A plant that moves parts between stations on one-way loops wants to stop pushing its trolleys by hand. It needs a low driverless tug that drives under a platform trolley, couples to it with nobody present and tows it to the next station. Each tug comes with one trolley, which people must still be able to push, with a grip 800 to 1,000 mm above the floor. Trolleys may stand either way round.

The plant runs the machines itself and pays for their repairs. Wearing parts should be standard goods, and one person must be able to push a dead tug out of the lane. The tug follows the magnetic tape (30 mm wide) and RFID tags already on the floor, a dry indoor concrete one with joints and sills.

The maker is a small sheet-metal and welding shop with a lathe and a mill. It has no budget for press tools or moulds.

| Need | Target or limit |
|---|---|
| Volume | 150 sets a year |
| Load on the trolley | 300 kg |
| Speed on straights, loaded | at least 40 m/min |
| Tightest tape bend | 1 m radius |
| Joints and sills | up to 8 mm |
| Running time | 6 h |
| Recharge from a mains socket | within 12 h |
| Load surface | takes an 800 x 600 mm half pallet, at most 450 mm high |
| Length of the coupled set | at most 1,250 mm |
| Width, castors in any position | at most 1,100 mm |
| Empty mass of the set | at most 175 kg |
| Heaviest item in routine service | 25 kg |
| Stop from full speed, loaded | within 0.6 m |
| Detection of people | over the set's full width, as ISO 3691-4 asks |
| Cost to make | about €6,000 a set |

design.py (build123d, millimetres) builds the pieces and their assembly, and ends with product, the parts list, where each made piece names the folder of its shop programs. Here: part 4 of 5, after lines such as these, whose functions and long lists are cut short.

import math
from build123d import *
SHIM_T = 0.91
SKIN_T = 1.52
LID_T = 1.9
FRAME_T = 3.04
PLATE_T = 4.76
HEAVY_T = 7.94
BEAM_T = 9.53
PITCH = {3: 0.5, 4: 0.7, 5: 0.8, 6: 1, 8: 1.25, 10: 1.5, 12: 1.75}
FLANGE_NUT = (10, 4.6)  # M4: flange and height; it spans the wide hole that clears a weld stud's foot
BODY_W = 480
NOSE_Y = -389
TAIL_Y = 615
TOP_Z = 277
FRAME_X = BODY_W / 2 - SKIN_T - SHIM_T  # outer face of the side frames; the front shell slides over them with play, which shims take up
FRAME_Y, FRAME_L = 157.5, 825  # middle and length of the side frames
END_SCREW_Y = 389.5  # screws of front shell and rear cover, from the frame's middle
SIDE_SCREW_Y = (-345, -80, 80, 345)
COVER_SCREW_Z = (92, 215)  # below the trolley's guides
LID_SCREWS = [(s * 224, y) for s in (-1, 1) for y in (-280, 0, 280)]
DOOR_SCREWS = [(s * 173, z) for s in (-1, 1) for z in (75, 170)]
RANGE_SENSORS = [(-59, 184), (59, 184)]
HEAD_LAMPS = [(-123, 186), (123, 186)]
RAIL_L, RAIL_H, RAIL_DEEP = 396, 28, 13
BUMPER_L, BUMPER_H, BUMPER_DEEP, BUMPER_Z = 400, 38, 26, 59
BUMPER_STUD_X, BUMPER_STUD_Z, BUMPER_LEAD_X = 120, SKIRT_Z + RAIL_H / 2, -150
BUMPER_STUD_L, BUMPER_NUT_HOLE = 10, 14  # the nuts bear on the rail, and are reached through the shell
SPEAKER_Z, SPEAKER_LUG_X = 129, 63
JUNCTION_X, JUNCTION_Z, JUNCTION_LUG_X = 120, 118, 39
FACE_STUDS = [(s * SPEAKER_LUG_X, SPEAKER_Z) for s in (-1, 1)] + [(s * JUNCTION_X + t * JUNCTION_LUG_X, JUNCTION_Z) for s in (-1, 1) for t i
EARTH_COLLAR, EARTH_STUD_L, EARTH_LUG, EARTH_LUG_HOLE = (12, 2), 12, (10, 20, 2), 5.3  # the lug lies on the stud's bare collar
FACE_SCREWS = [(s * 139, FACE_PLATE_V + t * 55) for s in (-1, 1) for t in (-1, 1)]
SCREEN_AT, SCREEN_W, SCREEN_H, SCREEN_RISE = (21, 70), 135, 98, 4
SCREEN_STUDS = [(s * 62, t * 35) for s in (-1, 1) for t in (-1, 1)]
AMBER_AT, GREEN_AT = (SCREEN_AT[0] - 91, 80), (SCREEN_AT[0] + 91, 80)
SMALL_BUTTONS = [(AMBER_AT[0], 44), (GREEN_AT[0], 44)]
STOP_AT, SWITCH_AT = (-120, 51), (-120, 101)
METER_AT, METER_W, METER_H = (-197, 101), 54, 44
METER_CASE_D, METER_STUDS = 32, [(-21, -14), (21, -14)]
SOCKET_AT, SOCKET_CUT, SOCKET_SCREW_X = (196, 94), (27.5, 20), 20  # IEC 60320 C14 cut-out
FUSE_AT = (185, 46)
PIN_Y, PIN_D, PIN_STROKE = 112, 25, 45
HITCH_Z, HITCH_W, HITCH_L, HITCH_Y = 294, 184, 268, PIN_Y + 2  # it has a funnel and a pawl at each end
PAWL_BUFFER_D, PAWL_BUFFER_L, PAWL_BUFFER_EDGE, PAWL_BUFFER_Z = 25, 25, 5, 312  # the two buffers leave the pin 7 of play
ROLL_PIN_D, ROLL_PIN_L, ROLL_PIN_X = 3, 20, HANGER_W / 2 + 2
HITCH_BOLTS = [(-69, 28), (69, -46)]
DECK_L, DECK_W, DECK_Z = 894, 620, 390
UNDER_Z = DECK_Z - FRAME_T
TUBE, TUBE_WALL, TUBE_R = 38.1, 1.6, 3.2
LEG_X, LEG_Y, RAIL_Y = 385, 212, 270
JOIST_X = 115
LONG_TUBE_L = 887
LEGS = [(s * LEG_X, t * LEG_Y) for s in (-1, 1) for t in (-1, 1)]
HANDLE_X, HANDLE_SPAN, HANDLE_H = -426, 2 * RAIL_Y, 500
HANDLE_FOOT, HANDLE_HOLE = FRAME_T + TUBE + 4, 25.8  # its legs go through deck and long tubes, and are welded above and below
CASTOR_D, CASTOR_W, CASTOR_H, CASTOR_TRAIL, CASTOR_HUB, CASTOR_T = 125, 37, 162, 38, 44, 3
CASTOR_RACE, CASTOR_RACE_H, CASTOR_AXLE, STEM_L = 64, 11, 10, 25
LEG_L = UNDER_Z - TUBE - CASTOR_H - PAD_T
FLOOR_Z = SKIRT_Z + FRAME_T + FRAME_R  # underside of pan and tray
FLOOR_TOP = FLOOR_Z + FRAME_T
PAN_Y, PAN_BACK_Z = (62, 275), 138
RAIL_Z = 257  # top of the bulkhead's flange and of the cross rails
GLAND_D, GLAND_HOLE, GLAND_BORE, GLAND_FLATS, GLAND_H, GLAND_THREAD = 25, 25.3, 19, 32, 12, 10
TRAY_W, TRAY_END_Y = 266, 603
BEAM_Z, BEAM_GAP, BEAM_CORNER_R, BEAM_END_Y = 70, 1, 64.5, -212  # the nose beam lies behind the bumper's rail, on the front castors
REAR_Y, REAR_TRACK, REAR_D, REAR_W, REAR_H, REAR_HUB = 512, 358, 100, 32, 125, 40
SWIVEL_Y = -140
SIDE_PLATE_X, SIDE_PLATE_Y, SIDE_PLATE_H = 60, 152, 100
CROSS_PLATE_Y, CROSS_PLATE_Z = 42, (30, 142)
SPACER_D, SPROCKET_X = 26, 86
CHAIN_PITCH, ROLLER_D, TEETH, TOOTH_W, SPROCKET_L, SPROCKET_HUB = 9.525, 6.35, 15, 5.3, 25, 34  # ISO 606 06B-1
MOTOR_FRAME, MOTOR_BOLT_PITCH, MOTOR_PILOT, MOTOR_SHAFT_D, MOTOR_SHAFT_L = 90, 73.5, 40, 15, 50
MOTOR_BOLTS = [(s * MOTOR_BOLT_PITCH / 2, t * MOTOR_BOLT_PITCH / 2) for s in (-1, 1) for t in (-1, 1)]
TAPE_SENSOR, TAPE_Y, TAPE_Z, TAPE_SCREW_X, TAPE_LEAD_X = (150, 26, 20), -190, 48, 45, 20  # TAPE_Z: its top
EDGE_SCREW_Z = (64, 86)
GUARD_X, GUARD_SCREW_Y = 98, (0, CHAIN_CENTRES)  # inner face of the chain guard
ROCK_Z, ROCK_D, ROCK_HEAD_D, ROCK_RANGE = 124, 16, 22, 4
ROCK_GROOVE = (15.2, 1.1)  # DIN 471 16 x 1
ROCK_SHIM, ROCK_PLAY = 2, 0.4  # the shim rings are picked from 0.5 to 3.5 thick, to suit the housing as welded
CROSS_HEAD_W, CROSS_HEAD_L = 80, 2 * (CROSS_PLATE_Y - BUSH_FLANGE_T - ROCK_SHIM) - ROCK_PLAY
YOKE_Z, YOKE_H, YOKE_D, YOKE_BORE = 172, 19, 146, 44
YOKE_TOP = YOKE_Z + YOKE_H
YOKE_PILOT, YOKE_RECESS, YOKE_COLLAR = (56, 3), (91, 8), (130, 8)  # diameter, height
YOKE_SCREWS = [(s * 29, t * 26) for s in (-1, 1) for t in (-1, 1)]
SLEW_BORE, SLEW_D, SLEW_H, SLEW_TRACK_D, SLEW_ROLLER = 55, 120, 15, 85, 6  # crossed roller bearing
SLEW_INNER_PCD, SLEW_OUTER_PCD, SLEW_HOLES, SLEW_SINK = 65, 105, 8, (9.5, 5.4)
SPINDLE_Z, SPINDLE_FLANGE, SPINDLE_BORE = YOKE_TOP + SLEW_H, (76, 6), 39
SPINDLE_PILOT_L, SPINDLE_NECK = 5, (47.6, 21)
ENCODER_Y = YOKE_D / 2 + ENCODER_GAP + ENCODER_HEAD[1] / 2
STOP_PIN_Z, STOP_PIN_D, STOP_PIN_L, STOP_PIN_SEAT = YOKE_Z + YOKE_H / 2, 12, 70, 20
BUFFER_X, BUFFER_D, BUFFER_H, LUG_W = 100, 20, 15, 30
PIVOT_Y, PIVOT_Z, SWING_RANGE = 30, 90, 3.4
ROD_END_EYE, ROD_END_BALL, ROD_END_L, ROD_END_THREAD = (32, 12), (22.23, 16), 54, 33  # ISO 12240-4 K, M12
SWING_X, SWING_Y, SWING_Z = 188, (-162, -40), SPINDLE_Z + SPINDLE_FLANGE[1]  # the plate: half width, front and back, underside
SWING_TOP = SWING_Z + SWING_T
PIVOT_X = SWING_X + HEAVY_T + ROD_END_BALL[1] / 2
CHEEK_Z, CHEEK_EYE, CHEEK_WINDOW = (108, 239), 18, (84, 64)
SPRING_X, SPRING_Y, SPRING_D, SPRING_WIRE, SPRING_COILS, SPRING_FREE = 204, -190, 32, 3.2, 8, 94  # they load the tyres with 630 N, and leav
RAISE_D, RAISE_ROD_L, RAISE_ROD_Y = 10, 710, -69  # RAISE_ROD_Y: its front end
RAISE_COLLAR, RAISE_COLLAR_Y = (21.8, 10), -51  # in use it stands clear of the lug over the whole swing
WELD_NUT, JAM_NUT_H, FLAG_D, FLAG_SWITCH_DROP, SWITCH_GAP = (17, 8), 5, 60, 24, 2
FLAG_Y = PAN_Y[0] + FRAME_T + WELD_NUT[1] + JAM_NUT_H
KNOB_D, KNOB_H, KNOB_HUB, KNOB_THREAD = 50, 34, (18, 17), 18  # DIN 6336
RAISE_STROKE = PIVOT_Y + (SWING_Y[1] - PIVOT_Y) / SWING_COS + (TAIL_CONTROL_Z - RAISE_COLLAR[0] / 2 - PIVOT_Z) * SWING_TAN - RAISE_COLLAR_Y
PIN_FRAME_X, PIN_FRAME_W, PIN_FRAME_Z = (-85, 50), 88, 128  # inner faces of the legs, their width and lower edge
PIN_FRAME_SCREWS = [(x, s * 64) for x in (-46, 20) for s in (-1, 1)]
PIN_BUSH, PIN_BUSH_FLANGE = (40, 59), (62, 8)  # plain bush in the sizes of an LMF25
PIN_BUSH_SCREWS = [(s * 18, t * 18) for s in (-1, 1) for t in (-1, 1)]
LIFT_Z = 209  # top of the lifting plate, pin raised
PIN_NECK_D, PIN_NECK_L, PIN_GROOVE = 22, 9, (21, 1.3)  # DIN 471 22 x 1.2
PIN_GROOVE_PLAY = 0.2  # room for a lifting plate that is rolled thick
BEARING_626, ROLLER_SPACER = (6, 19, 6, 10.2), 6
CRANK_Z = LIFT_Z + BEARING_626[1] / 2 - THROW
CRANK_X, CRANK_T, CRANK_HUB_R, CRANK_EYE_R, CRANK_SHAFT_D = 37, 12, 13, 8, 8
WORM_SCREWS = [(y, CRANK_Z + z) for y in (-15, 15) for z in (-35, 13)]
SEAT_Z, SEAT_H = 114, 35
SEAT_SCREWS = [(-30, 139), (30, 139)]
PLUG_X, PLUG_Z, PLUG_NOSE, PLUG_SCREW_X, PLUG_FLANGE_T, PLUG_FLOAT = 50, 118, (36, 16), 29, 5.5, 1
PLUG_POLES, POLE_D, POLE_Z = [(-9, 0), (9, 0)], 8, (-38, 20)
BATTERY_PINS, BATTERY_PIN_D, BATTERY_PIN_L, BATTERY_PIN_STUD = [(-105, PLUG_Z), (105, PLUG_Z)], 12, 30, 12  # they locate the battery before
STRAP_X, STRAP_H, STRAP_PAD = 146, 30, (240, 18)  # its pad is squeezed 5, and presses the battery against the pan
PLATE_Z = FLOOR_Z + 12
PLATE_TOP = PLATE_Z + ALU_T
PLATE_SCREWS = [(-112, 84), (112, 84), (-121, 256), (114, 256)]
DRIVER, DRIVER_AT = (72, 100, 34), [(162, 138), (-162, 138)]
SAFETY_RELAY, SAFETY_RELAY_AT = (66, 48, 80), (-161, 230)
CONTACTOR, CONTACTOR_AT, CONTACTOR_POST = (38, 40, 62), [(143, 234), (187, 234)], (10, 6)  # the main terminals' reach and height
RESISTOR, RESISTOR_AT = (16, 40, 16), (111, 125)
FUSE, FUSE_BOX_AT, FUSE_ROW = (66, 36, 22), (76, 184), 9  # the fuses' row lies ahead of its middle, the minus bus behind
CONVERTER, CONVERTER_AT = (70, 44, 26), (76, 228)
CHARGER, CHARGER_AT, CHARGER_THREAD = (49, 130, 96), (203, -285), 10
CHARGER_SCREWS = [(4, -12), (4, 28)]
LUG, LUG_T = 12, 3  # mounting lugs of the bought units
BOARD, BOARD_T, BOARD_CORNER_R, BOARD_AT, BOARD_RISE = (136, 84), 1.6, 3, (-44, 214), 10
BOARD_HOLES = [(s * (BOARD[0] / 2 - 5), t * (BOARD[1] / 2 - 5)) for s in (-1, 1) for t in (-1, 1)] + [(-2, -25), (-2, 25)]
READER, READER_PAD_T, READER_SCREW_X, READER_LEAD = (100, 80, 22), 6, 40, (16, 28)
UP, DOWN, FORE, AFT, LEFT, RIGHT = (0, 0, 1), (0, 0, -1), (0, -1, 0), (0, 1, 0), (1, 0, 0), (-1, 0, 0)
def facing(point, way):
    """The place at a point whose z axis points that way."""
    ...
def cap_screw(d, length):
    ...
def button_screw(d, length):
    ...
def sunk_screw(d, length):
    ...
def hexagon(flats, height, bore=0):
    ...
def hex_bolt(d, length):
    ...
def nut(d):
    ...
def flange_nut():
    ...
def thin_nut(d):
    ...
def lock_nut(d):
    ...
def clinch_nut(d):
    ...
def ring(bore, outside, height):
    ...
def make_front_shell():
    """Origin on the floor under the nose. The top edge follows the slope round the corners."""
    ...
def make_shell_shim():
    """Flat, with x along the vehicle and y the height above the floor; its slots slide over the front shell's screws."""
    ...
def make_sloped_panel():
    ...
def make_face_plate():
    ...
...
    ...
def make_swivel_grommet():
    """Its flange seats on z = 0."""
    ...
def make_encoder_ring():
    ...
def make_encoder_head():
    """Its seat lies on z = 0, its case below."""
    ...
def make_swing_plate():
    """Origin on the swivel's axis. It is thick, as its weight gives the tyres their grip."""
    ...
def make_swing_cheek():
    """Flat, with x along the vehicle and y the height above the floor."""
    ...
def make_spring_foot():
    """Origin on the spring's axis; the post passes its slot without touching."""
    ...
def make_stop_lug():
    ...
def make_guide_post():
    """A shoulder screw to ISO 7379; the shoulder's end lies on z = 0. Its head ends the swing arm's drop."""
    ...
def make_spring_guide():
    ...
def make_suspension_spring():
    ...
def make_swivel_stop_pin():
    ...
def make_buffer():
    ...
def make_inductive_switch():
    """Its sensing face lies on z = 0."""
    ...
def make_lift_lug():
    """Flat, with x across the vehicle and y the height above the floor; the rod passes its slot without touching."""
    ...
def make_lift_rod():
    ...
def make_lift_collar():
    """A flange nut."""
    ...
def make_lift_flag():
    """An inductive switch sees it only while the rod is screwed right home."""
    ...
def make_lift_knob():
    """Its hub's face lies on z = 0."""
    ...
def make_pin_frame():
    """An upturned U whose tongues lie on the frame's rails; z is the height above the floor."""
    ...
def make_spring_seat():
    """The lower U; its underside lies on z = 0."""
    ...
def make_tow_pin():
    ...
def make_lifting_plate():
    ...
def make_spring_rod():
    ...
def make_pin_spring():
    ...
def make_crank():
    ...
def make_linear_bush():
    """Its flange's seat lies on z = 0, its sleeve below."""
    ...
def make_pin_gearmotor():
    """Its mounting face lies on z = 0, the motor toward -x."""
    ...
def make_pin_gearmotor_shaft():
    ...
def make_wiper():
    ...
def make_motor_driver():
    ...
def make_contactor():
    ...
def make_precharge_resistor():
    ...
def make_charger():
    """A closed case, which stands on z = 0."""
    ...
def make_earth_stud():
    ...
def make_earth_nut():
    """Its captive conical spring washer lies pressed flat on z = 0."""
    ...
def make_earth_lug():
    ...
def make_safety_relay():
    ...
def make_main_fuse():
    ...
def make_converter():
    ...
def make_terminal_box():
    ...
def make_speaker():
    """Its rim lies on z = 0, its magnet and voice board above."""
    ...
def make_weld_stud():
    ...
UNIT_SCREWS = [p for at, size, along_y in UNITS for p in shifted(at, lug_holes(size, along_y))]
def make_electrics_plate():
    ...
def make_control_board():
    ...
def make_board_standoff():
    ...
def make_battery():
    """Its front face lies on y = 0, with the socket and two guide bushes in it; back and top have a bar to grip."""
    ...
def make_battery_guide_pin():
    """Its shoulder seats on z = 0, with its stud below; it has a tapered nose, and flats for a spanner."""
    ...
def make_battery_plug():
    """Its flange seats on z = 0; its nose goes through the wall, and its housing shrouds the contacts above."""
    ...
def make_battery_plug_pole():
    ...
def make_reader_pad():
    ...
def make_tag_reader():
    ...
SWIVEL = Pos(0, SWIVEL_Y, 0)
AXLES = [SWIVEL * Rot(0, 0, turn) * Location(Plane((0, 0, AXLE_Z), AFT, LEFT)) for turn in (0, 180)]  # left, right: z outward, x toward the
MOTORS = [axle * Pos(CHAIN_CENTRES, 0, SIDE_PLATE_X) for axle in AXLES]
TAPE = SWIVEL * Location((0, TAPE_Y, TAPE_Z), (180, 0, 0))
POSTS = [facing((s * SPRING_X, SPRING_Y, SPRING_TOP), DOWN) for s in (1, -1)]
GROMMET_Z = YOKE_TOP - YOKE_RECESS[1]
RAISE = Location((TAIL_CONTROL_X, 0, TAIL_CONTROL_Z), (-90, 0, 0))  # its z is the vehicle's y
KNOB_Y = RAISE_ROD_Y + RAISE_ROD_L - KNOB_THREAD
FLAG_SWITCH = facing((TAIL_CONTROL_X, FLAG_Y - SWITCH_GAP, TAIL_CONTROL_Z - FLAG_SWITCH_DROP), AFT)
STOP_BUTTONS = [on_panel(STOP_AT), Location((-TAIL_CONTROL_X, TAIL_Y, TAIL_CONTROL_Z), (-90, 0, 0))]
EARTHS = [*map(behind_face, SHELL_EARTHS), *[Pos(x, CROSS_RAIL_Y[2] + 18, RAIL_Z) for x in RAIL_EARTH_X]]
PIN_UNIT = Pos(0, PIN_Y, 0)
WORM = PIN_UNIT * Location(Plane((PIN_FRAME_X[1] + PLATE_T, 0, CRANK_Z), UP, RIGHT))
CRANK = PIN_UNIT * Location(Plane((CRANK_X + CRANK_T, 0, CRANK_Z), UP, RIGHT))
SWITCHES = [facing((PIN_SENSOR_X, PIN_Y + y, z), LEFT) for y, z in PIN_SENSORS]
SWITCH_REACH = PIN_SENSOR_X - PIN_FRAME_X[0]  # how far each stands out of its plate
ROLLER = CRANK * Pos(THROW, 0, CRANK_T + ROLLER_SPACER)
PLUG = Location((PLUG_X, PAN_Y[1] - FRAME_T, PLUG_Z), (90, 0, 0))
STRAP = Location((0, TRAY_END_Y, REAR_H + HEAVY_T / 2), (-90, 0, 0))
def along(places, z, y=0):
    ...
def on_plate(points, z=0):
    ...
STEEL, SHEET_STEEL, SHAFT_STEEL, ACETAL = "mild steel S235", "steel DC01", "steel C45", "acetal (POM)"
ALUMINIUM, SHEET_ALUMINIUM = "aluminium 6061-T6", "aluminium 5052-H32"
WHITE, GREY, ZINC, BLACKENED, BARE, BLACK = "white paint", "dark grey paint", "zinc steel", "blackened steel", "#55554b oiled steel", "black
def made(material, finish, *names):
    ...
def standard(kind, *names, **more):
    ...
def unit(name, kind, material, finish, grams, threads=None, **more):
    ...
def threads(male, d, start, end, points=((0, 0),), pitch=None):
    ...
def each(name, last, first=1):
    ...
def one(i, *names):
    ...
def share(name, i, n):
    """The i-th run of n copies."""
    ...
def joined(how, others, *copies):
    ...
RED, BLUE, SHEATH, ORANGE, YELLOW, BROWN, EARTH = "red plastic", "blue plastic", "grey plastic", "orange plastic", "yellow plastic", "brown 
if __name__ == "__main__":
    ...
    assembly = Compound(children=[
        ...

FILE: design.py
        *placed(set_screw(5, 6), [m * facing((0, MOTOR_SHAFT_D / 2 + 2 + 6, SPROCKET_X - SIDE_PLATE_X + SET_SCREW_AT), AFT) for m in MOTORS]),  # Sprocket set screw
        *placed(make_chain(), along(AXLES, SPROCKET_X + TOOTH_W / 2)),  # Chain
        *placed(make_chain_guard(), AXLES),  # Chain guard
        *placed(button_screw(4, 8), [a * facing((x, SIDE_PLATE_H / 2 + SKIN_T, SIDE_PLATE_X + HEAVY_T / 2), AFT) for a in AXLES for x in GUARD_SCREW_Y]),  # Chain guard screw
        SWIVEL * make_tape_sensor_bracket(),  # Tape sensor bracket-1
        *placed(cap_screw(4, 10), [SWIVEL * facing((-SIDE_PLATE_X - HEAVY_T / 2, -SIDE_PLATE_Y - FRAME_T, z), FORE) for z in EDGE_SCREW_Z]),  # Sensor bracket screw
        *placed(clinch_nut(4), [TAPE * facing((s * TAPE_SCREW_X, 0, -FRAME_T), DOWN) for s in (-1, 1)]),  # Sensor clinch nut
        TAPE * make_tape_sensor(),  # Tape sensor-1
        *placed(cap_screw(4, 20), [TAPE * Pos(s * TAPE_SCREW_X, 0, TAPE_SENSOR[2] - 6) for s in (-1, 1)]),  # Tape sensor screw
        facing((0, SWIVEL_Y, ROCK_Z), AFT) * make_rocking_pin(),  # Rocking pin-1
        facing((0, SWIVEL_Y + ROCK_HALF + 0.05, ROCK_Z), AFT) * circlip(ROCK_GROOVE[0], 19.6, 1),  # Rocking pin circlip-1
        Pos(0, SWIVEL_Y, ROCK_Z) * make_cross_head(),  # Cross-head-1
        *placed(make_bush(), [facing((0, SWIVEL_Y + s * CROSS_HEAD_L / 2, ROCK_Z), (0, s, 0)) for s in (-1, 1)]),  # Rocking bush
        *placed(ring(ROCK_D, ROCK_HEAD_D, ROCK_SHIM), [facing((0, SWIVEL_Y + y, ROCK_Z), AFT) for y in (-CROSS_PLATE_Y, CROSS_PLATE_Y - ROCK_SHIM, CROSS_PLATE_Y + HEAVY_T)]),  # Shim ring
        Pos(0, SWIVEL_Y, YOKE_Z) * make_yoke(),  # Yoke-1
        *placed(cap_screw(6, 20), [SWIVEL * Pos(x, y, YOKE_TOP - YOKE_RECESS[1]) for x, y in YOKE_SCREWS]),  # Yoke screw
        facing((0, SWIVEL_Y + YOKE_D / 2 - STOP_PIN_SEAT, STOP_PIN_Z), AFT) * make_swivel_stop_pin(),  # Swivel stop pin-1
        Pos(0, SWIVEL_Y, YOKE_TOP) * make_encoder_ring(),  # Encoder ring-1
        Pos(0, SWIVEL_Y, YOKE_TOP) * make_swivel_bearing_outer_ring(),  # Swivel bearing outer ring-1
        Pos(0, SWIVEL_Y, YOKE_TOP) * make_swivel_bearing_inner_ring(),  # Swivel bearing inner ring-1
        *placed(cap_screw(5, 20), [SWIVEL * Pos(x, y, SPINDLE_Z - SLEW_SINK[1]) for x, y in SLEW_OUTER_SCREWS]),  # Swivel bearing screw
        Pos(0, SWIVEL_Y, SPINDLE_Z) * make_spindle(),  # Spindle-1
        Pos(0, SWIVEL_Y, GROMMET_Z) * make_swivel_grommet(),  # Swivel grommet-1
        Pos(0, SWIVEL_Y, SWING_Z + SPINDLE_NECK[1]) * make_swivel_liner(),  # Swivel liner-1
        *placed(cap_screw(5, 35), [SWIVEL * Pos(x, y, SWING_TOP) for x, y in SLEW_INNER_SCREWS]),  # Spindle screw
        Pos(0, SWIVEL_Y, SWING_Z) * make_swing_plate(),  # Swing plate-1
        *placed(make_swing_cheek(), [Location(Plane((x, 0, 0), AFT, LEFT)) for x in (SWING_X, -SWING_X - HEAVY_T)]),  # Swing cheek
        *placed(make_spring_foot(), [Pos(s * SPRING_X, SPRING_Y, CHEEK_Z[0] - HEAVY_T) for s in (1, -1)]),  # Spring foot
        *placed(make_stop_lug(), [Location((s * BUFFER_X, SWIVEL_Y - STOP_PIN_D / 2 - BUFFER_H, STOP_PIN_Z), (90, 0, 0)) for s in (1, -1)]),  # Stop lug
        *placed(make_buffer(), [facing((s * BUFFER_X, SWIVEL_Y - STOP_PIN_D / 2 - BUFFER_H, STOP_PIN_Z), AFT) for s in (1, -1)]),  # Swivel buffer
        Pos(0, SWIVEL_Y + ENCODER_Y, SWING_Z) * make_encoder_head(),  # Encoder head-1
        *placed(cap_screw(4, 25), [SWIVEL * Pos(x, ENCODER_Y, SWING_TOP) for x, _ in ENCODER_SCREWS]),  # Encoder screw
        *placed(hex_bolt(12, 25), [facing((s * (PIVOT_X + ROD_END_BALL[1] / 2), PIVOT_Y, PIVOT_Z), (s, 0, 0)) for s in (1, -1)]),  # Pivot bolt
        *placed(make_guide_post(), POSTS),  # Guide post
        *placed(make_spring_guide(), POSTS),  # Spring guide
        *placed(make_suspension_spring(), [Pos(s * SPRING_X, SPRING_Y, CHEEK_Z[0]) for s in (1, -1)]),  # Suspension spring
        Location((0, SWING_Y[1] + HEAVY_T, 0), (90, 0, 0)) * make_lift_lug(),  # Lift lug-1
        RAISE * Pos(0, 0, PAN_Y[0] + FRAME_T) * hexagon(*WELD_NUT, RAISE_D),  # Lift weld nut-1
        RAISE * Pos(0, 0, RAISE_ROD_Y + RAISE_ROD_L) * make_lift_rod(),  # Lift rod-1
        RAISE * facing((0, 0, RAISE_COLLAR_Y), DOWN) * make_lift_collar(),  # Lift collar-1
        RAISE * Pos(0, 0, FLAG_Y) * make_lift_flag(),  # Lift flag-1
        RAISE * Pos(0, 0, KNOB_Y) * make_lift_knob(),  # Lift knob-1
        *placed(thin_nut(RAISE_D), [RAISE * Pos(0, 0, y - JAM_NUT_H) for y in (RAISE_COLLAR_Y - RAISE_COLLAR[1], FLAG_Y, FLAG_Y + PLATE_T + JAM_NUT_H, KNOB_Y)]),  # Lift jam nut
        *placed(make_inductive_switch(), [*SWITCHES, FLAG_SWITCH]),  # Inductive switch
        *placed(hexagon(17, 4, 12), [*along(SWITCHES, -SWITCH_REACH - PLATE_T - 4), *along(SWITCHES, -SWITCH_REACH), *[RAISE * Pos(0, FLAG_SWITCH_DROP, PAN_Y[0] + y) for y in (-4, FRAME_T)]]),  # Switch lock nut
        PIN_UNIT * make_pin_frame(),  # Pin frame-1
        *placed(cap_screw(6, 14), [Pos(x, PIN_Y + y, RAIL_Z + PLATE_T) for x, y in PIN_FRAME_SCREWS]),  # Pin frame screw
        Pos(0, PIN_Y, SEAT_Z) * make_spring_seat(),  # Spring seat-1
        *placed(clinch_nut(6), [facing((x + way[0] * FRAME_T, PIN_Y + y, z), way) for x, way in zip(PIN_FRAME_X, (LEFT, RIGHT)) for y, z in SEAT_SCREWS]),  # Seat clinch nut
        *placed(cap_screw(6, 14), [facing((x + way[0] * PLATE_T, PIN_Y + y, z), way) for x, way in zip(PIN_FRAME_X, (RIGHT, LEFT)) for y, z in SEAT_SCREWS]),  # Spring seat screw
        Pos(0, PIN_Y, RAIL_Z + PLATE_T) * make_linear_bush(),  # Linear bush-1
        *placed(cap_screw(5, 8), [Pos(x, PIN_Y + y, RAIL_Z + PLATE_T + PIN_BUSH_FLANGE[1] - 5.1) for x, y in PIN_BUSH_SCREWS]),  # Linear bush screw
        Pos(0, PIN_Y, LIFT_Z - PIN_NECK_L) * make_tow_pin(),  # Tow pin-1
        Pos(0, PIN_Y, LIFT_Z - PLATE_T) * make_lifting_plate(),  # Lifting plate-1
        Pos(0, PIN_Y, LIFT_Z - PLATE_T - PIN_GROOVE_PLAY - 1.25) * circlip(PIN_GROOVE[0], 26.6, 1.2),  # Tow pin circlip-1
        Pos(0, PIN_Y, SEAT_Z + FRAME_T) * make_spring_rod(),  # Spring rod-1
        facing((0, PIN_Y, SEAT_Z), DOWN) * cap_screw(6, 14),  # Spring rod screw-1
        Pos(0, PIN_Y, SEAT_Z + FRAME_T) * make_pin_spring(),  # Pin spring-1
        WORM * make_pin_gearmotor(),  # Pin gearmotor-1
        WORM * make_pin_gearmotor_shaft(),  # Pin gearmotor shaft-1
        *placed(sunk_screw(4, 10), [facing((PIN_FRAME_X[1], PIN_Y + y, z), RIGHT) for y, z in WORM_SCREWS]),  # Pin gearmotor screw
        CRANK * make_crank(),  # Crank-1
        CRANK * facing((-3 - 8, 0, CRANK_T / 2), RIGHT) * set_screw(5, 8),  # Crank set screw-1
        ROLLER * Pos(0, 0, -ROLLER_SPACER) * ring(6.2, 10, ROLLER_SPACER),  # Cam roller spacer-1
        ROLLER * Pos(0, 0, BEARING_626[2]) * button_screw(6, 20),  # Cam roller screw-1
        ROLLER * inner_ring(BEARING_626),  # Cam roller inner ring-1
        ROLLER * outer_ring(BEARING_626),  # Cam roller outer ring-1
        Pos(0, PIN_Y, TOP_Z) * make_wiper(),  # Wiper ring-1
        Pos(0, 0, PLATE_Z) * make_electrics_plate(),  # Electrics plate-1
        *placed(cap_screw(5, 16), on_plate(PLATE_SCREWS)),  # Electrics plate screw
        *placed(make_motor_driver(), on_plate(DRIVER_AT)),  # Motor driver
        *placed(make_contactor(), on_plate(CONTACTOR_AT)),  # Contactor
        Pos(*RESISTOR_AT, PLATE_TOP) * make_precharge_resistor(),  # Precharge resistor-1
        Pos(*SAFETY_RELAY_AT, PLATE_TOP) * make_safety_relay(),  # Safety relay-1
        Pos(*FUSE_BOX_AT, PLATE_TOP) * make_main_fuse(),  # Main fuse-1
        Pos(*CONVERTER_AT, PLATE_TOP) * make_converter(),  # Converter-1
        *placed(cap_screw(4, 10), on_plate(UNIT_SCREWS, LUG_T)),  # Unit screw
        *placed(make_board_standoff(), on_plate(shifted(BOARD_AT, BOARD_HOLES))),  # Board standoff
        Pos(*BOARD_AT, PLATE_TOP + BOARD_RISE) * make_control_board(),  # Control board-1
        *placed(cap_screw(3, 6), on_plate(shifted(BOARD_AT, BOARD_HOLES), BOARD_RISE + BOARD_T)),  # Board screw
        PLUG * make_battery_plug(),  # Battery plug-1
        *placed(make_battery_plug_pole(), [PLUG * Pos(at) for at in PLUG_POLES]),  # Battery plug pole
        *placed(cap_screw(3, 8), [PLUG * Pos(s * PLUG_SCREW_X, 0, PLUG_FLANGE_T) for s in (-1, 1)]),  # Battery plug screw
        *placed(make_battery_guide_pin(), [facing((x, PAN_Y[1], z), AFT) for x, z in BATTERY_PINS]),  # Battery guide pin
        *placed(lock_nut(6), [facing((x, PAN_Y[1] - FRAME_T, z), FORE) for x, z in BATTERY_PINS]),  # Guide pin nut
        Pos(0, PAN_Y[1], FLOOR_TOP) * make_battery(),  # Battery-1
        STRAP * make_battery_pad(),  # Battery pad-1
        STRAP * make_battery_strap(),  # Battery strap-1
        *placed(cap_screw(4, 12), [facing((s * STRAP_X, TRAY_END_Y + PLATE_T, REAR_H + HEAVY_T / 2), AFT) for s in (-1, 1)]),  # Battery strap screw
        Pos(*CHARGER_AT, BEAM_Z + BEAM_T) * make_charger(),  # Charger-1
        *placed(cap_screw(5, 16), [facing((x, y, BEAM_Z), DOWN) for x, y in shifted(CHARGER_AT, CHARGER_SCREWS)]),  # Charger screw
        *placed(make_earth_stud(), EARTHS),  # Earth stud
        *placed(make_earth_lug(), along(EARTHS, EARTH_COLLAR[1])),  # Earth lug
        *placed(make_earth_nut(), along(EARTHS, EARTH_COLLAR[1] + EARTH_LUG[2])),  # Earth nut
        Pos(0, PIN_Y, FLOOR_Z - READER_PAD_T) * make_reader_pad(),  # Reader pad-1
        Pos(0, PIN_Y, FLOOR_Z - READER_PAD_T) * make_tag_reader(),  # Tag reader-1
        *placed(cap_screw(3, 20), [facing((s * READER_SCREW_X, PIN_Y, FLOOR_Z - READER_PAD_T - READER[2] + 12), DOWN) for s in (-1, 1)]),  # Tag reader screw
        *placed(make_weld_stud(), map(behind_face, FACE_STUDS)),  # Weld stud
        behind_face((0, SPEAKER_Z)) * make_speaker(),  # Speaker-1
        *placed(make_terminal_box(), [behind_face((s * JUNCTION_X, JUNCTION_Z)) for s in (1, -1)]),  # Terminal box
        *placed(flange_nut(), [behind_face(at, LUG_T) for at in FACE_STUDS]),  # Stud nut
        *placed(lock_nut(5), [behind_face((s * BUMPER_STUD_X, BUMPER_STUD_Z), -RAIL_DEEP) for s in (-1, 1)]),  # Bumper nut
        *placed(clinch_nut(4), [under_panel(at, 0) for at in FACE_SCREWS]),  # Panel clinch nut
        *placed(nut(3), map(under_panel, shifted(SCREEN_AT, SCREEN_STUDS))),  # Screen nut
        *placed(nut(3), [under_panel(at, 0) for at in shifted(METER_AT, METER_STUDS) + SOCKET_SCREWS]),  # Panel nut
        *placed(sunk_screw(3, 10), [on_panel(at, 1) * Pos(0, 0, 3) for at in SOCKET_SCREWS]),  # Socket screw
        *placed(button_screw(5, 8), [side * Pos(y, z, SKIN_T) for side in SIDES for y in SIDE_SCREW_Y for z in COVER_SCREW_Z]),  # Side cover screw
        *placed(button_screw(5, 8), [facing((s * x, FRAME_Y + t * END_SCREW_Y, z), (s, 0, 0)) for t, x in ((-1, BODY_W / 2), (1, FRAME_X + SKIN_T)) for s in (1, -1) for z in COVER_SCREW_Z]),  # End cover screw
        *placed(make_shell_shim(), [Location(Plane((x, FRAME_Y - END_SCREW_Y, 0), AFT, LEFT)) for x in (FRAME_X, -FRAME_X - SHIM_T)]),  # Shell shim
        *placed(clinch_nut(5), [facing((x, TAIL_Y - SKIN_T, z), FORE) for x, z in DOOR_SCREWS]),  # Door clinch nut
        *placed(button_screw(5, 8), [facing((x, TAIL_Y + SKIN_T, z), AFT) for x, z in DOOR_SCREWS]),  # Door screw
        *placed(button_screw(5, 8), [Pos(x, FRAME_Y + y, TOP_Z + LID_T) for x, y in LID_SCREWS]),  # Lid screw
        Pos(0, NOSE_Y, 0) * make_front_shell(),  # Front shell-1
        PANEL * make_sloped_panel(),  # Sloped panel-1
        on_panel((0, 0), 1) * make_face_plate(),  # Face plate-1
        Pos(0, NOSE_Y, BUMPER_STUD_Z) * make_bumper_rail(),  # Bumper rail-1

        Pos(0, NOSE_Y - RAIL_DEEP, BUMPER_Z) * make_bumper(),  # Bumper-1
        *placed(make_side_cover(), SIDES),  # Side cover
        Pos(0, TAIL_Y, 0) * make_rear_cover(),  # Rear cover-1
        Location((0, TAIL_Y + SKIN_T, 0), (90, 0, 0)) * make_battery_door(),  # Battery door-1
        Pos(0, 0, TOP_Z) * make_lid(),  # Lid-1
        on_panel(SCREEN_AT) * make_touch_screen(),  # Touch screen-1
        on_panel(SCREEN_AT) * make_screen_glass(),  # Screen glass-1
        on_panel(METER_AT, 1) * make_battery_meter(),  # Battery meter-1
        on_panel(METER_AT, 1) * make_meter_hood(),  # Meter hood-1
        on_panel(METER_AT, 1) * make_meter_window(),  # Meter window-1
        *placed(make_stop_button_body(), STOP_BUTTONS),  # Emergency stop body
        *placed(make_stop_button_head(), STOP_BUTTONS),  # Emergency stop head
        *placed(make_stop_button_contacts(), STOP_BUTTONS),  # Emergency stop contacts
        on_panel(SWITCH_AT) * make_main_switch(),  # Main switch-1
        on_panel(SWITCH_AT) * make_main_switch_rocker(),  # Main switch rocker-1
        on_panel(SWITCH_AT) * make_main_switch_contacts(),  # Main switch contacts-1
        on_panel(AMBER_AT) * make_amber_lamp(),  # Amber lamp-1
        on_panel(GREEN_AT) * make_green_lamp(),  # Green lamp-1
        *placed(make_control_nut(), [*map(under_panel, (STOP_AT, SWITCH_AT, AMBER_AT, GREEN_AT)), STOP_BUTTONS[1] * facing((0, 0, -SKIN_T), DOWN)]),  # Control nut
        *placed(make_small_button(), map(on_panel, SMALL_BUTTONS)),  # Small button
        *placed(make_small_button_nut(), map(under_panel, SMALL_BUTTONS)),  # Small button nut
        on_panel(SOCKET_AT, 1) * make_charging_socket(),  # Charging socket-1
        on_panel(FUSE_AT, 1) * make_mains_fuse_holder(),  # Mains fuse holder-1
        *placed(make_range_sensor(), map(on_face, RANGE_SENSORS)),  # Range sensor
        *placed(make_range_sensor_nut(), map(behind_face, RANGE_SENSORS)),  # Range sensor nut
        *placed(make_head_lamp(), map(on_face, HEAD_LAMPS)),  # Head lamp
        *placed(make_fitting_nut(), [*map(behind_face, HEAD_LAMPS), under_panel(FUSE_AT, 0)]),  # Fitting nut
        *placed(button_screw(4, 8), map(on_panel, FACE_SCREWS)),  # Face plate screw
        Pos(0, 0, UNDER_Z) * make_deck(),  # Deck-1
        *placed(make_deck_long_tube(), [Location((0, s * RAIL_Y, UNDER_Z - TUBE / 2), (0, 90, 0)) for s in (-1, 1)]),  # Deck long tube
        *placed(make_deck_short_tube(), [Location((s * x, 0, UNDER_Z - TUBE / 2), (90, 0, 0)) for x in (LEG_X, JOIST_X) for s in (-1, 1)]),  # Deck short tube
        *placed(make_tube_cap(), [facing((s * LONG_TUBE_L / 2, t * RAIL_Y, UNDER_Z - TUBE / 2), (s, 0, 0)) for s in (1, -1) for t in (-1, 1)]),  # Tube cap
        *placed(make_leg(), [Pos(x, y, UNDER_Z - TUBE - LEG_L / 2) for x, y in LEGS]),  # Leg
        *placed(make_leg_bracket(), [Location((x, y + math.copysign(TUBE / 2, y) + (FRAME_T if y > 0 else 0) - (FRAME_T if x > 0 else 0), 0), (90, 180 * (x > 0), 0)) for x, y in LEGS]),  # Leg bracket
        *placed(make_side_guide(), GUIDES),  # Side guide
        *placed(make_guide_liner(), GUIDES),  # Guide liner
        *placed(sunk_screw(4, 10), [guide * place for guide in GUIDES for place in liner_screws()]),  # Liner screw
        *placed(make_castor_pad(), CASTORS),  # Castor pad
        Pos(HANDLE_X, 0, DECK_Z) * make_handle(),  # Handle-1
        *placed(make_handle_plug(), [facing((HANDLE_X, s * RAIL_Y, DECK_Z - HANDLE_FOOT), DOWN) for s in (-1, 1)]),  # Handle plug
        Pos(0, 0, UNDER_Z) * make_hitch_hanger(),  # Hitch hanger-1
        *placed(make_hitch_plate(), along(HITCH_ENDS, HITCH_Z)),  # Hitch plate
        *placed(make_hitch_pawl(), PAWLS),  # Hitch pawl
        *placed(make_pawl_nose(), PAWL_NOSES),  # Pawl nose
        *placed(make_pawl_buffer(), along(PAWL_NOSES, HEAVY_T, PAWL_BUFFER_Z)),  # Pawl buffer
        *placed(make_pawl_sleeve(), PAWL_RODS),  # Pawl sleeve
        *placed(make_pawl_rod(), PAWL_RODS),  # Pawl rod
        *placed(make_roll_pin(), [rod * facing((-ROLL_PIN_L / 2, 0, s * ROLL_PIN_X), LEFT) for rod in PAWL_RODS for s in (-1, 1)]),  # Pawl rod pin
        *placed(button_screw(8, 20), [Pos(x, y, DECK_Z) for x, y in HITCH_BOLTS]),  # Hitch bolt
        *placed(lock_nut(8), [facing((x, y, UNDER_Z - FRAME_T), DOWN) for x, y in HITCH_BOLTS]),  # Hitch nut
        *placed(make_castor_head(), CASTORS),  # Castor head
        *placed(make_castor_fork(), CASTORS),  # Castor fork
        *placed(make_castor_wheel(), [c * facing((-CASTOR_TRAIL, 0, CASTOR_D / 2 - CASTOR_H), AFT) for c in CASTORS]),  # Castor wheel
    ])

    DRIVE_MOTOR = "brushless planetary gear motor 24 V 200 W 3000 rpm, 30:1, 17 N m, 90 mm frame, Hall encoder, spring-applied brake 1 N m with hand release"
    DRIVE_WHEEL = "drive wheel 150 x 40, polyurethane 92 Shore A on a steel core, hub 40 long, bore 20 H7 with keyway, 250 kg"
    PIN_MOTOR = "self-locking worm gear motor 24 V 30 W, 30 rpm, 4 N m, gearbox 68 x 48, 8 mm shaft with flat in ball bearings"
    STOP_BUTTON = "emergency stop switch, 40 mm mushroom head for a 22 mm hole, turn to release, 2 NC"
    MAIN_SWITCH = "lit on-off switch 22 mm, oval bezel, 24 V 10 A, 2 NO"
    SCREEN = "touch screen 4.3 inch, 24 V 4 W, RS-485"
    METER = "state-of-charge meter module 24 V 0.5 W, LCD"
    PLUG_KIND = "blind-mate power plug 60 A, 2 poles, keyed, on floating bushes, finger-safe crimp contacts for 6 mm2"
    SWIVEL_BEARING = "bolted crossed roller bearing 55 x 120 x 15, static 29.5 kN"
    ROD_END = "rod end M12, male, right-hand, bore 12, 19 kN"
    STUD = ("weld stud M4 x 10, ISO 13918 PT, steel 4.8, copper plated", STEEL, "copper plated steel", 0.9, threads(True, 4, 2, 10))
    STUD_NUT = ("flange nut M4, smooth, class 8, zinc plated", STEEL, ZINC, 1.5, threads(False, 4, 0, FLANGE_NUT[1]))
    REAR_CASTOR = "fixed castor, polyurethane 100 x 32, plate 100 x 85, 150 kg"
    FRONT_CASTOR = "swivel castor, polyurethane 50 x 18, plate 50 x 50, 70 high, 50 kg"
    CASTOR = "swivel castor, stem M12 x 25, 125 x 37 crowned polyurethane, 150 kg"
    SET_SCREW_HOLE = [{"male": False, "d": 5, "pitch": PITCH[5], "from": [0, SPROCKET_HUB / 2, SET_SCREW_AT], "to": [0, MOTOR_SHAFT_D / 2 + 2.3, SET_SCREW_AT]}]
    BUMPER_STUDS = [{"male": True, "d": 5, "pitch": PITCH[5], "from": [x, 0, BUMPER_STUD_Z - BUMPER_Z], "to": [x, BUMPER_STUD_L, BUMPER_STUD_Z - BUMPER_Z]} for x in (-BUMPER_STUD_X, BUMPER_STUD_X)]
    RAISE_TURN = math.floor(360 * RAISE_STROKE / PITCH[RAISE_D])
    SIDE = {1: "left", 2: "right"}
    END = {1: "rear", 2: "front"}
    BUTTON = {1: "stop button", 2: "rear stop button"}

    pieces = {
        **made(STEEL, GREY, "Side frame", "Equipment pan", "Cross rail", "Battery tray", "Castor shelf", "Nose beam", "Spring bracket"),
        **made(STEEL, GREY, "Swing plate", "Swing cheek", "Spring foot", "Stop lug", "Lift lug", "Drive side plate", "Drive cross plate"),
        **made(STEEL, ZINC, "Battery strap", "Wheel washer", "Lift flag", "Pin frame", "Spring seat", "Lifting plate"),
        **made(SHEET_STEEL, WHITE, "Front shell", "Sloped panel", "Face plate", "Bumper rail", "Side cover", "Rear cover", "Battery door"),
        **made(SHEET_STEEL, "#2c343c paint", "Lid"),
        **made(SHEET_STEEL, ZINC, "Chain guard", "Shell shim"),
        **made(STEEL, BARE, "Deck", "Deck long tube", "Deck short tube", "Tube cap", "Leg", "Leg bracket", "Side guide", "Castor pad", "Handle", "Hitch hanger", "Hitch plate", "Hitch pawl", "Pawl nose", "Pawl sleeve", "Pawl rod"),
        **made(SHAFT_STEEL, BLACKENED, "Hub housing", "Axle", "Bearing spacer", "Sprocket spacer", "Rocking pin", "Cross-head", "Yoke", "Spindle", "Spring rod", "Crank"),
        **made(SHAFT_STEEL, "chrome", "Tow pin"),
        **made(ALUMINIUM, "aluminium", "Electrics plate"),
        **made(SHEET_ALUMINIUM, "aluminium", "Tape sensor bracket"),
        **made(ACETAL, BLACK, "Spring guide", "Reader pad"),
        **made(ACETAL, "#3a3c3c plastic", "Guide liner"),
        **made("spring steel", BLACKENED, "Suspension spring", "Pin spring"),
        **made("FR4", "green plastic", "Control board"),
        # fasteners; screws in metal threads, guide posts and castor stems go in with medium thread lock, which is not listed
        **standard("ISO4762 M3x6", "Board screw"),
        **standard("ISO4762 M3x8", "Battery plug screw"),
        **standard("ISO4762 M3x20", "Tag reader screw"),
        **standard("ISO4762 M4x10", "Sensor bracket screw", "Unit screw"),
        **standard("ISO4762 M4x12", "Battery strap screw"),
        **standard("ISO4762 M4x20", "Tape sensor screw"),
        **standard("ISO4762 M4x25", "Encoder screw"),
        **standard("ISO4762 M5x8", "Linear bush screw"),
        **standard("ISO4762 M5x10", "Front castor screw"),
        **standard("ISO4762 M5x16", "Electrics plate screw", "Charger screw"),
        **standard("ISO4762 M5x20", "Swivel bearing screw"),
        **standard("ISO4762 M5x35", "Spindle screw"),
        **standard("ISO4762 M6x14", "Hub screw", "Spring rod screw", "Pin frame screw", "Spring seat screw"),
        **standard("ISO4762 M6x20", "Yoke screw"),
        **standard("ISO7380 M4x8", "Face plate screw", finish=WHITE),
        **standard("ISO7380 M4x8", "Chain guard screw"),
        **standard("ISO7380 M4x10", "Clip screw"),
        **standard("ISO7380 M5x8", "Side cover screw", "End cover screw", "Door screw", "Lid screw"),
        **standard("ISO7380 M6x20", "Cam roller screw"),
        **standard("ISO7380 M8x20", "Hitch bolt", finish=ZINC),
        **standard("ISO10642 M3x10", "Socket screw", finish=BLACKENED),
        **standard("ISO10642 M4x10", "Pin gearmotor screw", "Liner screw"),
        **standard("ISO4017 M6x20", "Jack screw"),
        **standard("ISO4017 M8x12", "Rear castor bolt"),
        **standard("ISO4017 M8x20", "Wheel bolt"),
        **standard("ISO4017 M12x25", "Pivot bolt"),
        **unit("Gearmotor screw", "hex flange bolt M8 x 20, class 8.8, zinc plated, DIN 6921", STEEL, ZINC, 17.1, threads(True, 8, -2.5, -20)),
        **standard("ISO4026 M5x6", "Sprocket set screw"),
        **standard("ISO4026 M5x8", "Crank set screw"),
        **standard("ISO4032 M3", "Screen nut", "Panel nut"),
        **unit("Stud nut", *STUD_NUT),
        **unit("Clip nut", *STUD_NUT),
        **standard("ISO4035 M6", "Jack nut"),
        **standard("ISO4035 M10", "Lift jam nut"),
        **standard("ISO4035 M12", "Rod end nut"),
        **standard(f"ROD M{RAISE_D}x{RAISE_ROD_L}", "Lift rod"),
        **unit("Lift weld nut", "hexagon weld nut M10, DIN 929", STEEL, "bright steel", 10, threads(False, RAISE_D, 0, WELD_NUT[1])),
        **unit("Lift collar", "flange nut M10, smooth, class 8, zinc plated, DIN 6923", STEEL, ZINC, 13, threads(False, RAISE_D, 0, RAISE_COLLAR[1])),
        **unit("Lift knob", "star knob 50, M10 threaded steel bush, DIN 6336", "PA6-GF30", BLACK, 42, threads(False, RAISE_D, 0, KNOB_THREAD + 2)),
        **unit("Pawl rod pin", "slotted spring pin ISO 8752 3 x 20", "spring steel", BLACKENED, 0.7),
        **standard("ISO7040 M5", "Bumper nut"),
        **standard("ISO7040 M6", "Guide pin nut"),
        **standard("ISO7040 M8", "Hitch nut"),
        **standard("CLINCH M4", "Sensor clinch nut", "Panel clinch nut"),
        **standard("CLINCH M5", "Door clinch nut", "Cover clinch nut", "Lid clinch nut"),
        **standard("CLINCH M6", "Rail clinch nut", "Seat clinch nut"),
        **standard("STANDOFF M5x12", "Plate standoff"),
        **unit("Weld stud", *STUD),
        **unit("Clip stud", *STUD),
        **unit("Earth stud", "earthing weld stud M5 x 12 with contact collar 12 x 2, tinned, capped while the frame is coated", STEEL, "tin", 3.6, threads(True, 5, EARTH_COLLAR[1], EARTH_COLLAR[1] + EARTH_STUD_L)),
        **unit("Earth lug", "tinned ring cable lug for 1 to 2.5 mm2, flat, 10 x 20, hole 5.3", "copper", "tin", 2.5),
        **unit("Earth nut", "lock nut M5 with captive conical spring washer 11 x 1.2", STEEL, ZINC, 2, threads(False, 5, 0, 6)),
        **unit("Rod end washer", "large or penny washer ISO7093 M12, 37 x 3, zinc steel", STEEL, ZINC, 22.2),
        **unit("Shim ring", "shim ring DIN 988 16 x 22 x 2", "spring steel", "bright steel", 2.8),
        **unit("Battery guide pin", "locating pin 12 x 30 with tapered nose and stud M6 x 12, hardened", SHAFT_STEEL, "ground steel", 25, threads(True, 6, 0, -BATTERY_PIN_STUD)),
        **unit("Cable clip", "nylon P-clip 15 mm, 12 wide", "PA6", BLACK, 1.7),
        **unit("Board standoff", "brass board spacer M3, 10 long, with stud", "brass", "brass", 2, threads(True, 3, 0, -6) + threads(False, 3, BOARD_RISE, BOARD_RISE - 7)),
        **unit("Guide post", "shoulder screw 16 x 100, M12, ISO 7379, 12.9", "alloy steel 42CrMo4", "ground steel", 208, threads(True, 12, 0, -18)),
        **standard("ISO2338 12x70", "Swivel stop pin"),
        **unit("Hub circlip", "bore circlip DIN 472 47 x 1.75, groove 49.5 x 1.85", "spring steel", BLACKENED, 7.5, flexible=True),
        **unit("Rocking pin circlip", "shaft circlip DIN 471 16 x 1, groove 15.2 x 1.1", "spring steel", BLACKENED, 0.8, flexible=True),
        **unit("Tow pin circlip", "shaft circlip DIN 471 22 x 1.2, groove 21 x 1.3", "spring steel", BLACKENED, 1.7, flexible=True),
        **unit("Wheel lock washer", "split spring lock washer DIN 127 B for M8", "spring steel", ZINC, 1.6),
        **unit("Axle key", "parallel key 6 x 6 x 45, DIN 6885 form A", SHAFT_STEEL, "bright steel", 12),
        **unit("Motor key", "parallel key 5 x 5 x 20, DIN 6885 form A", SHAFT_STEEL, "bright steel", 3.7),
        **standard("BEARING 6204", "Fixed bearing outer ring", "Fixed bearing inner ring"),
        **standard("BEARING 6004", "Floating bearing outer ring", "Floating bearing inner ring"),
        **unit("Swivel bearing outer ring", SWIVEL_BEARING, "bearing steel 100Cr6", "ground steel", 631),
        **unit("Swivel bearing inner ring", SWIVEL_BEARING, "bearing steel 100Cr6", "ground steel", 369, threads(False, 5, SLEW_H, 0, SLEW_INNER_SCREWS)),
        **unit("Rod end", ROD_END, STEEL, ZINC, 59, threads(True, 12, ROD_END_THREAD - ROD_END_L, -ROD_END_L)),
        **unit("Rod end ball", ROD_END, "bearing steel 100Cr6", "ground steel", 26),
        **unit("Rocking bush", "flanged sintered bush 16 x 22 x 16, flange 28 x 3", "sintered bronze SINT-A50, oil-soaked", "bronze", 24),
        **unit("Linear bush", "flanged plain linear bush 25 x 40 x 59, bronze with graphite plugs, flange 62 x 8", "bronze", "bronze", 455),
        **standard("BEARING 626", "Cam roller outer ring", "Cam roller inner ring"),
        **unit("Cam roller spacer", "spacer sleeve 6.2 x 10 x 6, steel", STEEL, ZINC, 2.3),
        **unit("Gearmotor", DRIVE_MOTOR, "aluminium", "black paint", 4300, threads(False, 8, 0, -16, MOTOR_BOLTS)),
        **unit("Gearmotor shaft", DRIVE_MOTOR, SHAFT_STEEL, "ground steel", 120),
        **unit("Brake lever", DRIVE_MOTOR, STEEL, ZINC, 60),
        **unit("Pin gearmotor", PIN_MOTOR, "zinc alloy", "zinc alloy", 620, threads(False, 4, 0, -6, [(z - CRANK_Z, y) for y, z in WORM_SCREWS])),
        **unit("Pin gearmotor shaft", PIN_MOTOR, SHAFT_STEEL, "ground steel", 19),
        **unit("Wheel sprocket", "finished-bore sprocket ISO 606 06B-1, 15 teeth, 20 H7 with keyway", SHAFT_STEEL, BLACKENED, 145),
        **unit("Motor sprocket", "finished-bore sprocket ISO 606 06B-1, 15 teeth, 15 H7 with keyway", SHAFT_STEEL, BLACKENED, 168, SET_SCREW_HOLE),
        **unit("Chain", "roller chain 06B-1, simplex, 36 pitches", "steel", "grey steel", 140),
        **unit("Wheel hub", DRIVE_WHEEL, "steel", BLACKENED, 2710),
        **unit("Tyre", DRIVE_WHEEL, "polyurethane", "#b5651d plastic", 305),
        **unit("Rear castor bracket", REAR_CASTOR, ZINC, ZINC, 334),
        **unit("Rear wheel", REAR_CASTOR, "polyurethane", "dark grey plastic", 256),
        **unit("Front castor plate", FRONT_CASTOR, ZINC, ZINC, 70),
        **unit("Front castor fork", FRONT_CASTOR, ZINC, ZINC, 50),
        **unit("Front castor wheel", FRONT_CASTOR, "polyurethane", "dark grey plastic", 40),
        **unit("Castor head", CASTOR, ZINC, "dark grey steel", 150, threads(True, 12, 0, STEM_L)),
        **unit("Castor fork", CASTOR, ZINC, "dark grey steel", 430),
        **unit("Castor wheel", CASTOR, "polyurethane", "#3c4042 plastic", 358),
        **unit("Swivel buffer", "rubber stop buffer 20 x 15, one stud M6 x 10", "rubber", "black rubber", 13, threads(True, 6, 0, -10)),
        **unit("Pawl buffer", "polyurethane stop buffer 25 x 25, 80 Shore A, one stud M6 x 10", "polyurethane rubber", "black rubber", 20, threads(True, 6, 0, -10)),
        **unit("Swivel grommet", "split rubber cable grommet for a 44 mm hole, grips two cables of 9 and one of 5", "rubber EPDM", "black rubber", 25),
        **unit("Swivel liner", "flanged plain bush 35 x 39 x 26, flange 47, plastic", ACETAL, BLACK, 10),
        **unit("Rail bush", "nylon snap bush for a 14 mm hole, bore 10.5", "PA6", BLACK, 1),
        **unit("Battery pad", "self-adhesive sponge rubber strip 240 x 30 x 18, closed-cell foam", "foam", "black rubber", 22),
        **unit("Handle plug", "ribbed plug for round tube 25.4 x 2.4", "polyethylene", BLACK, 4),
        **unit("Wiper ring", "low-friction rod wiper 25, drag under 10 N, snap-in for a 32 mm hole", "rubber NBR", "black rubber", 3),
        **unit("Cable gland", "split cable gland M25 x 1.5 with strain-relief insert for several cables", "PA6", BLACK, 12, threads(True, GLAND_D, 0, -GLAND_THREAD, pitch=1.5)),
        **unit("Gland nut", "lock nut M25 x 1.5, nylon", "PA6", BLACK, 2, threads(False, GLAND_D, 0, 5, pitch=1.5)),
        # electrics
        **unit("Battery", "LiFePO4 battery 25.6 V 80 Ah, 60 A, with its own 80 A fuse, protection board, thermistor, blind-mate socket and two grips", "steel case", "blue paint", 22000),
        **unit("Battery plug", PLUG_KIND, "PA6", BLACK, 45),
        **unit("Battery plug pole", PLUG_KIND, "brass", "silver", 22),
        **unit("Charger", "on-board LiFePO4 charger 100-240 V AC to 29.2 V 8 A, isolated, with output relay and drive-inhibit contact", "aluminium", "black anodised aluminium", 1100, threads(False, 5, 0, CHARGER_THREAD, CHARGER_SCREWS)),
        **unit("Main fuse", "covered three-way fuse block 32 V with five-way minus bus, with fuses of 40 A, 15 A and 7.5 A", "PA6", BLACK, 95),
        **unit("Contactor", "DC contactor 50 A with mirror contact, coil 24 V 3 W with suppressor", "PA6", BLACK, 220),
        **unit("Precharge resistor", "aluminium-housed resistor 22 ohm 25 W", "aluminium", "aluminium", 25),
        **unit("Safety relay", "programmable two-channel safety controller 24 V 5 W, 20 inputs, 6 outputs of 4 A, with timers, muting and contactor feedback", "PA6", YELLOW, 280),
        **unit("Converter", "DC-DC converter 18-36 V to 24 V 6 A", "aluminium", "aluminium", 150),
        **unit("Motor driver", "brushless servo driver 24 V, 15 A rated, 30 A peak, CAN, safe torque off, safe slow-speed output, brake output with its own supply input", "aluminium", "black anodised aluminium", 300),
        **unit("Terminal box", "terminal box 24 V, 16 ways, with keyed loom plug", "PA6", "grey plastic", 60),
        **unit("Speaker", "voice alarm speaker 24 V 5 W, 90 mm, RS-485", "steel", BLACKENED, 190),
        **unit("Tape sensor", "magnetic tape sensor, 16 points, 24 V 1 W, CAN", "aluminium", "black anodised aluminium", 130),
        **unit("Tag reader", "RFID tag reader 24 V 1.5 W, RS-485", "ABS", BLACK, 190),
        **unit("Encoder ring", "absolute magnetic code ring 130 x 146 x 10", "stainless steel 420", "dark grey steel", 250),
        **unit("Encoder head", "absolute encoder read head 24 V 0.5 W, gap 1 mm, CAN", "aluminium", "black anodised aluminium", 35, threads(False, 4, 0, -9, ENCODER_SCREWS)),
        **unit("Inductive switch", "inductive switch M12 x 1, 4 mm, PNP, 24 V", "brass", "nickel", 24, threads(True, 12, -0.6, -36, pitch=1)),
        **unit("Switch lock nut", "lock nut M12 x 1, 17 across flats", "brass", "nickel", 4.5, threads(False, 12, 0, 4, pitch=1)),
        **unit("Bumper", "safety edge 400 x 38 x 26, normally closed, on a steel foot with two M5 studs", "rubber EPDM", "#23272b rubber", 330, BUMPER_STUDS),
        **unit("Touch screen", SCREEN, "ABS", BLACK, 230, threads(True, 3, 0, -8, SCREEN_STUDS)),
        **unit("Screen glass", SCREEN, "glass", "#8fa6e0 plastic", 17),
        **unit("Battery meter", METER, "ABS", "light grey plastic", 26, threads(True, 3, 0, -8, METER_STUDS)),
        **unit("Meter hood", METER, "ABS", BLACK, 2),
        **unit("Meter window", METER, "PC", "#9aa0a0 plastic", 1.5),
        **unit("Emergency stop body", STOP_BUTTON, "PA6", BLACK, 14, threads(True, 22, -0.5, -13, pitch=1.5)),
        **unit("Emergency stop head", STOP_BUTTON, "PA6", "#e8483c plastic", 14),
        **unit("Emergency stop contacts", STOP_BUTTON, "PA6", "grey plastic", 28),
        **unit("Main switch", MAIN_SWITCH, "PA6", BLACK, 13, threads(True, 22, -0.5, -13, pitch=1.5)),
        **unit("Main switch rocker", MAIN_SWITCH, "PC", "#12b050 plastic", 3),
        **unit("Main switch contacts", MAIN_SWITCH, "PA6", "grey plastic", 28),
        **unit("Amber lamp", "signal lamp 22 mm, LED 24 V 0.5 W, amber", "PC", "#b8681c plastic", 18, threads(True, 22, -0.5, -14, pitch=1.5)),
        **unit("Green lamp", "signal lamp 22 mm, LED 24 V 0.5 W, green", "PC", "#12884c plastic", 18, threads(True, 22, -0.5, -14, pitch=1.5)),
        **unit("Control nut", "ring nut M22 x 1.5", "PA6", "grey plastic", 2, threads(False, 22, 0, 6, pitch=1.5)),
        **unit("Small button", "panel push button 7 mm, 24 V 0.5 A, 1 NO", "PA6", BLACK, 3, threads(True, 7, 0, -8, pitch=0.75)),
        **unit("Small button nut", "panel nut M7 x 0.75", "brass", "nickel", 0.8, threads(False, 7, 0, 2, pitch=0.75)),
        **unit("Charging socket", "mains appliance inlet IEC 60320 C14, 250 V 10 A, screw flange, with insulating boot", "PA6", BLACK, 12),
        **unit("Mains fuse holder", "touch-safe panel fuse holder 16 mm, 250 V, with fuse T 4 A, 6.3 x 32", "bakelite", BLACK, 15, threads(True, 16, 0, -10, pitch=1)),
        **unit("Range sensor", "ultrasonic range sensor M18 x 1, 1.5 m, PNP warning output and normally closed stop-zone output, 24 V 0.5 W", "PBT", BLACK, 14, threads(True, 18, 0, -18, pitch=1)),
        **unit("Range sensor nut", "lock nut M18 x 1", "PA6", BLACK, 1, threads(False, 18, 0, 4, pitch=1)),
        **unit("Head lamp", "signal lamp 16 mm, LED 24 V 0.5 W, white", "PC", "#dfe4dc plastic", 7, threads(True, 16, 0, -12, pitch=1)),
        **unit("Fitting nut", "panel nut M16 x 1", "PA6", BLACK, 1, threads(False, 16, 0, 4, pitch=1)),
    }

    bodies = {
        "chassis": ["Side frame-1"],
        "swing arm": [*one(1, "Swing plate", "Spindle", "Swivel liner", "Swivel bearing inner ring", "Encoder head", "Lift lug"), *each("Spindle screw", SLEW_HOLES),
                      *[copy for i in SIDE for copy in one(i, "Swing cheek", "Spring foot", "Stop lug", "Swivel buffer", "Encoder screw", "Rod end ball", "Pivot bolt", "Suspension spring")]],
        "yoke": [*one(1, "Yoke", "Cross-head", "Swivel bearing outer ring", "Swivel stop pin", "Encoder ring", "Swivel grommet"), *each("Swivel bearing screw", SLEW_HOLES), *each("Yoke screw", 4), *each("Rocking bush", 2)],
        "drive housing": [*[copy for i in SIDE for copy in one(i, "Drive side plate", "Drive cross plate", "Hub housing", "Fixed bearing outer ring", "Floating bearing outer ring", "Hub circlip", "Gearmotor", "Chain", "Chain guard",
                                                              "Jack screw", "Jack nut", "Cable clip", "Clip screw", "Sensor bracket screw", "Sensor clinch nut", "Tape sensor screw")],
                          *each("Hub screw", 8), *each("Gearmotor screw", 8), *each("Chain guard screw", 4), *each("Shim ring", 3), *one(1, "Tape sensor bracket", "Tape sensor", "Rocking pin", "Rocking pin circlip")],
        **{f"{side} brake lever": [f"Brake lever-{i}"] for i, side in SIDE.items()},
        "lift screw": [*one(1, "Lift rod", "Lift collar", "Lift flag", "Lift knob"), *each("Lift jam nut", 4)],
        **{f"{side} wheel": one(i, "Axle", "Fixed bearing inner ring", "Floating bearing inner ring", "Bearing spacer", "Sprocket spacer", "Axle key", "Wheel sprocket", "Wheel hub", "Tyre", "Wheel washer", "Wheel lock washer", "Wheel bolt") for i, side in SIDE.items()},
        **{f"{side} motor shaft": one(i, "Gearmotor shaft", "Motor key", "Motor sprocket", "Sprocket set screw") for i, side in SIDE.items()},
        **{f"{side} rear wheel": [f"Rear wheel-{i}"] for i, side in SIDE.items()},
        **{f"{side} front {part}": [f"Front castor {part}-{i}"] for i, side in SIDE.items() for part in ("fork", "wheel")},
        "crank": one(1, "Pin gearmotor shaft", "Crank", "Crank set screw", "Cam roller spacer", "Cam roller inner ring", "Cam roller screw"),
        "cam roller": ["Cam roller outer ring-1"],
        "tow pin": one(1, "Tow pin", "Lifting plate", "Tow pin circlip"),
        **{button: [f"Emergency stop head-{i}"] for i, button in BUTTON.items()},
        "trolley": [*one(1, "Deck", "Handle", "Hitch hanger"), *[copy for i in SIDE for copy in one(i, "Deck long tube", "Side guide", "Guide liner", "Hitch plate", "Pawl rod", "Hitch bolt", "Hitch nut")], *each("Liner screw", 8), *each("Pawl rod pin", 4),
                    *each("Deck short tube", 4), *each("Tube cap", 4), *each("Handle plug", 2), *each("Leg", 4), *each("Leg bracket", 4), *each("Castor pad", 4), *each("Castor head", 4)],
        **{f"{end} pawl": one(i, "Hitch pawl", "Pawl sleeve", "Pawl nose", "Pawl buffer") for i, end in END.items()},
        **{f"castor fork {i}": [f"Castor fork-{i}"] for i in range(1, 5)},
        **{f"castor wheel {i}": [f"Castor wheel-{i}"] for i in range(1, 5)},
    }

    joins = [
        *joined("weld", each("Side frame", 2), "Equipment pan-1", "Nose beam-1", *each("Cross rail", 3)),
        *[[*one(i, name, "Side frame"), "weld"] for i in SIDE for name in ("Castor shelf", "Spring bracket")],
        *[pair for i in SIDE for pair in joined("weld", share("Clip stud", i, 2), f"Side frame-{i}")],
        *joined("weld", each("Earth stud", 4, 3), "Cross rail-3"),
        *joined("snap", each("Rail bush", 2), "Cross rail-2"),
        ["Lift weld nut-1", "Equipment pan-1", "weld"],
        *joined("weld", ["Equipment pan-1", *each("Castor shelf", 2)], "Battery tray-1"),
        *joined("weld", [*each("Stop lug", 2), *each("Swing cheek", 2), "Lift lug-1"], "Swing plate-1"),
        *[[*one(i, "Spring foot", "Swing cheek"), "weld"] for i in SIDE],
        *[pair for i in SIDE for pair in joined("press", share("Cover clinch nut", i, len(COVER_NUTS)) + share("Lid clinch nut", i, len(LID_NUTS)), f"Side frame-{i}")],
        *joined("press", each("Plate standoff", 4) + each("Rail clinch nut", 4)[::2], "Equipment pan-1"),
        *joined("press", each("Rail clinch nut", 4)[1::2], "Cross rail-1"),
        *joined("press", each("Seat clinch nut", 4), "Spring seat-1"),
        *joined("weld", ["Sloped panel-1", "Bumper rail-1", *each("Earth stud", 2), *each("Weld stud", 6)], "Front shell-1"),
        *joined("press", each("Panel clinch nut", 4), "Sloped panel-1"),
        *joined("press", each("Door clinch nut", 4), "Rear cover-1"),
        ["Wiper ring-1", "Lid-1", "snap"],
        ["Battery pad-1", "Battery strap-1", "glue"],
        *joined("weld", each("Drive cross plate", 2), *each("Drive side plate", 2)),
        *joined("press", each("Sensor clinch nut", 2), "Tape sensor bracket-1"),
        *[[*one(i, a, b), "press"] for i in SIDE for a, b in (("Fixed bearing inner ring", "Axle"), ("Floating bearing inner ring", "Axle"))],
        *joined("press", each("Rocking bush", 2), "Cross-head-1"),
        ["Swivel stop pin-1", "Yoke-1", "press"], ["Encoder ring-1", "Yoke-1", "glue"], ["Swivel grommet-1", "Yoke-1", "press"], ["Swivel liner-1", "Spindle-1", "press"],
        *joined("weld", [*each("Deck long tube", 2), *each("Deck short tube", 4), *each("Side guide", 2), "Handle-1"], "Deck-1"),
        *joined("weld", [*each("Deck short tube", 4), "Handle-1"], *each("Deck long tube", 2)),
        *[[f"Leg-{i}", other, "weld"] for i in range(1, 5) for other in (f"Deck short tube-{(i + 1) // 2}", f"Leg bracket-{i}", f"Castor pad-{i}")],
        *joined("weld", each("Hitch plate", 2), "Hitch hanger-1"),
        *[pair for i in END for pair in joined("weld", one(i, "Pawl sleeve", "Pawl nose"), f"Hitch pawl-{i}")],
        *[pair for i in END for pair in joined("press", share("Pawl rod pin", i, 2), f"Pawl rod-{i}")],
        *[[f"Tube cap-{i + k}", f"Deck long tube-{i}", "weld"] for i in SIDE for k in (0, 2)],
        *joined("press", each("Handle plug", 2), "Handle-1"),
    ]
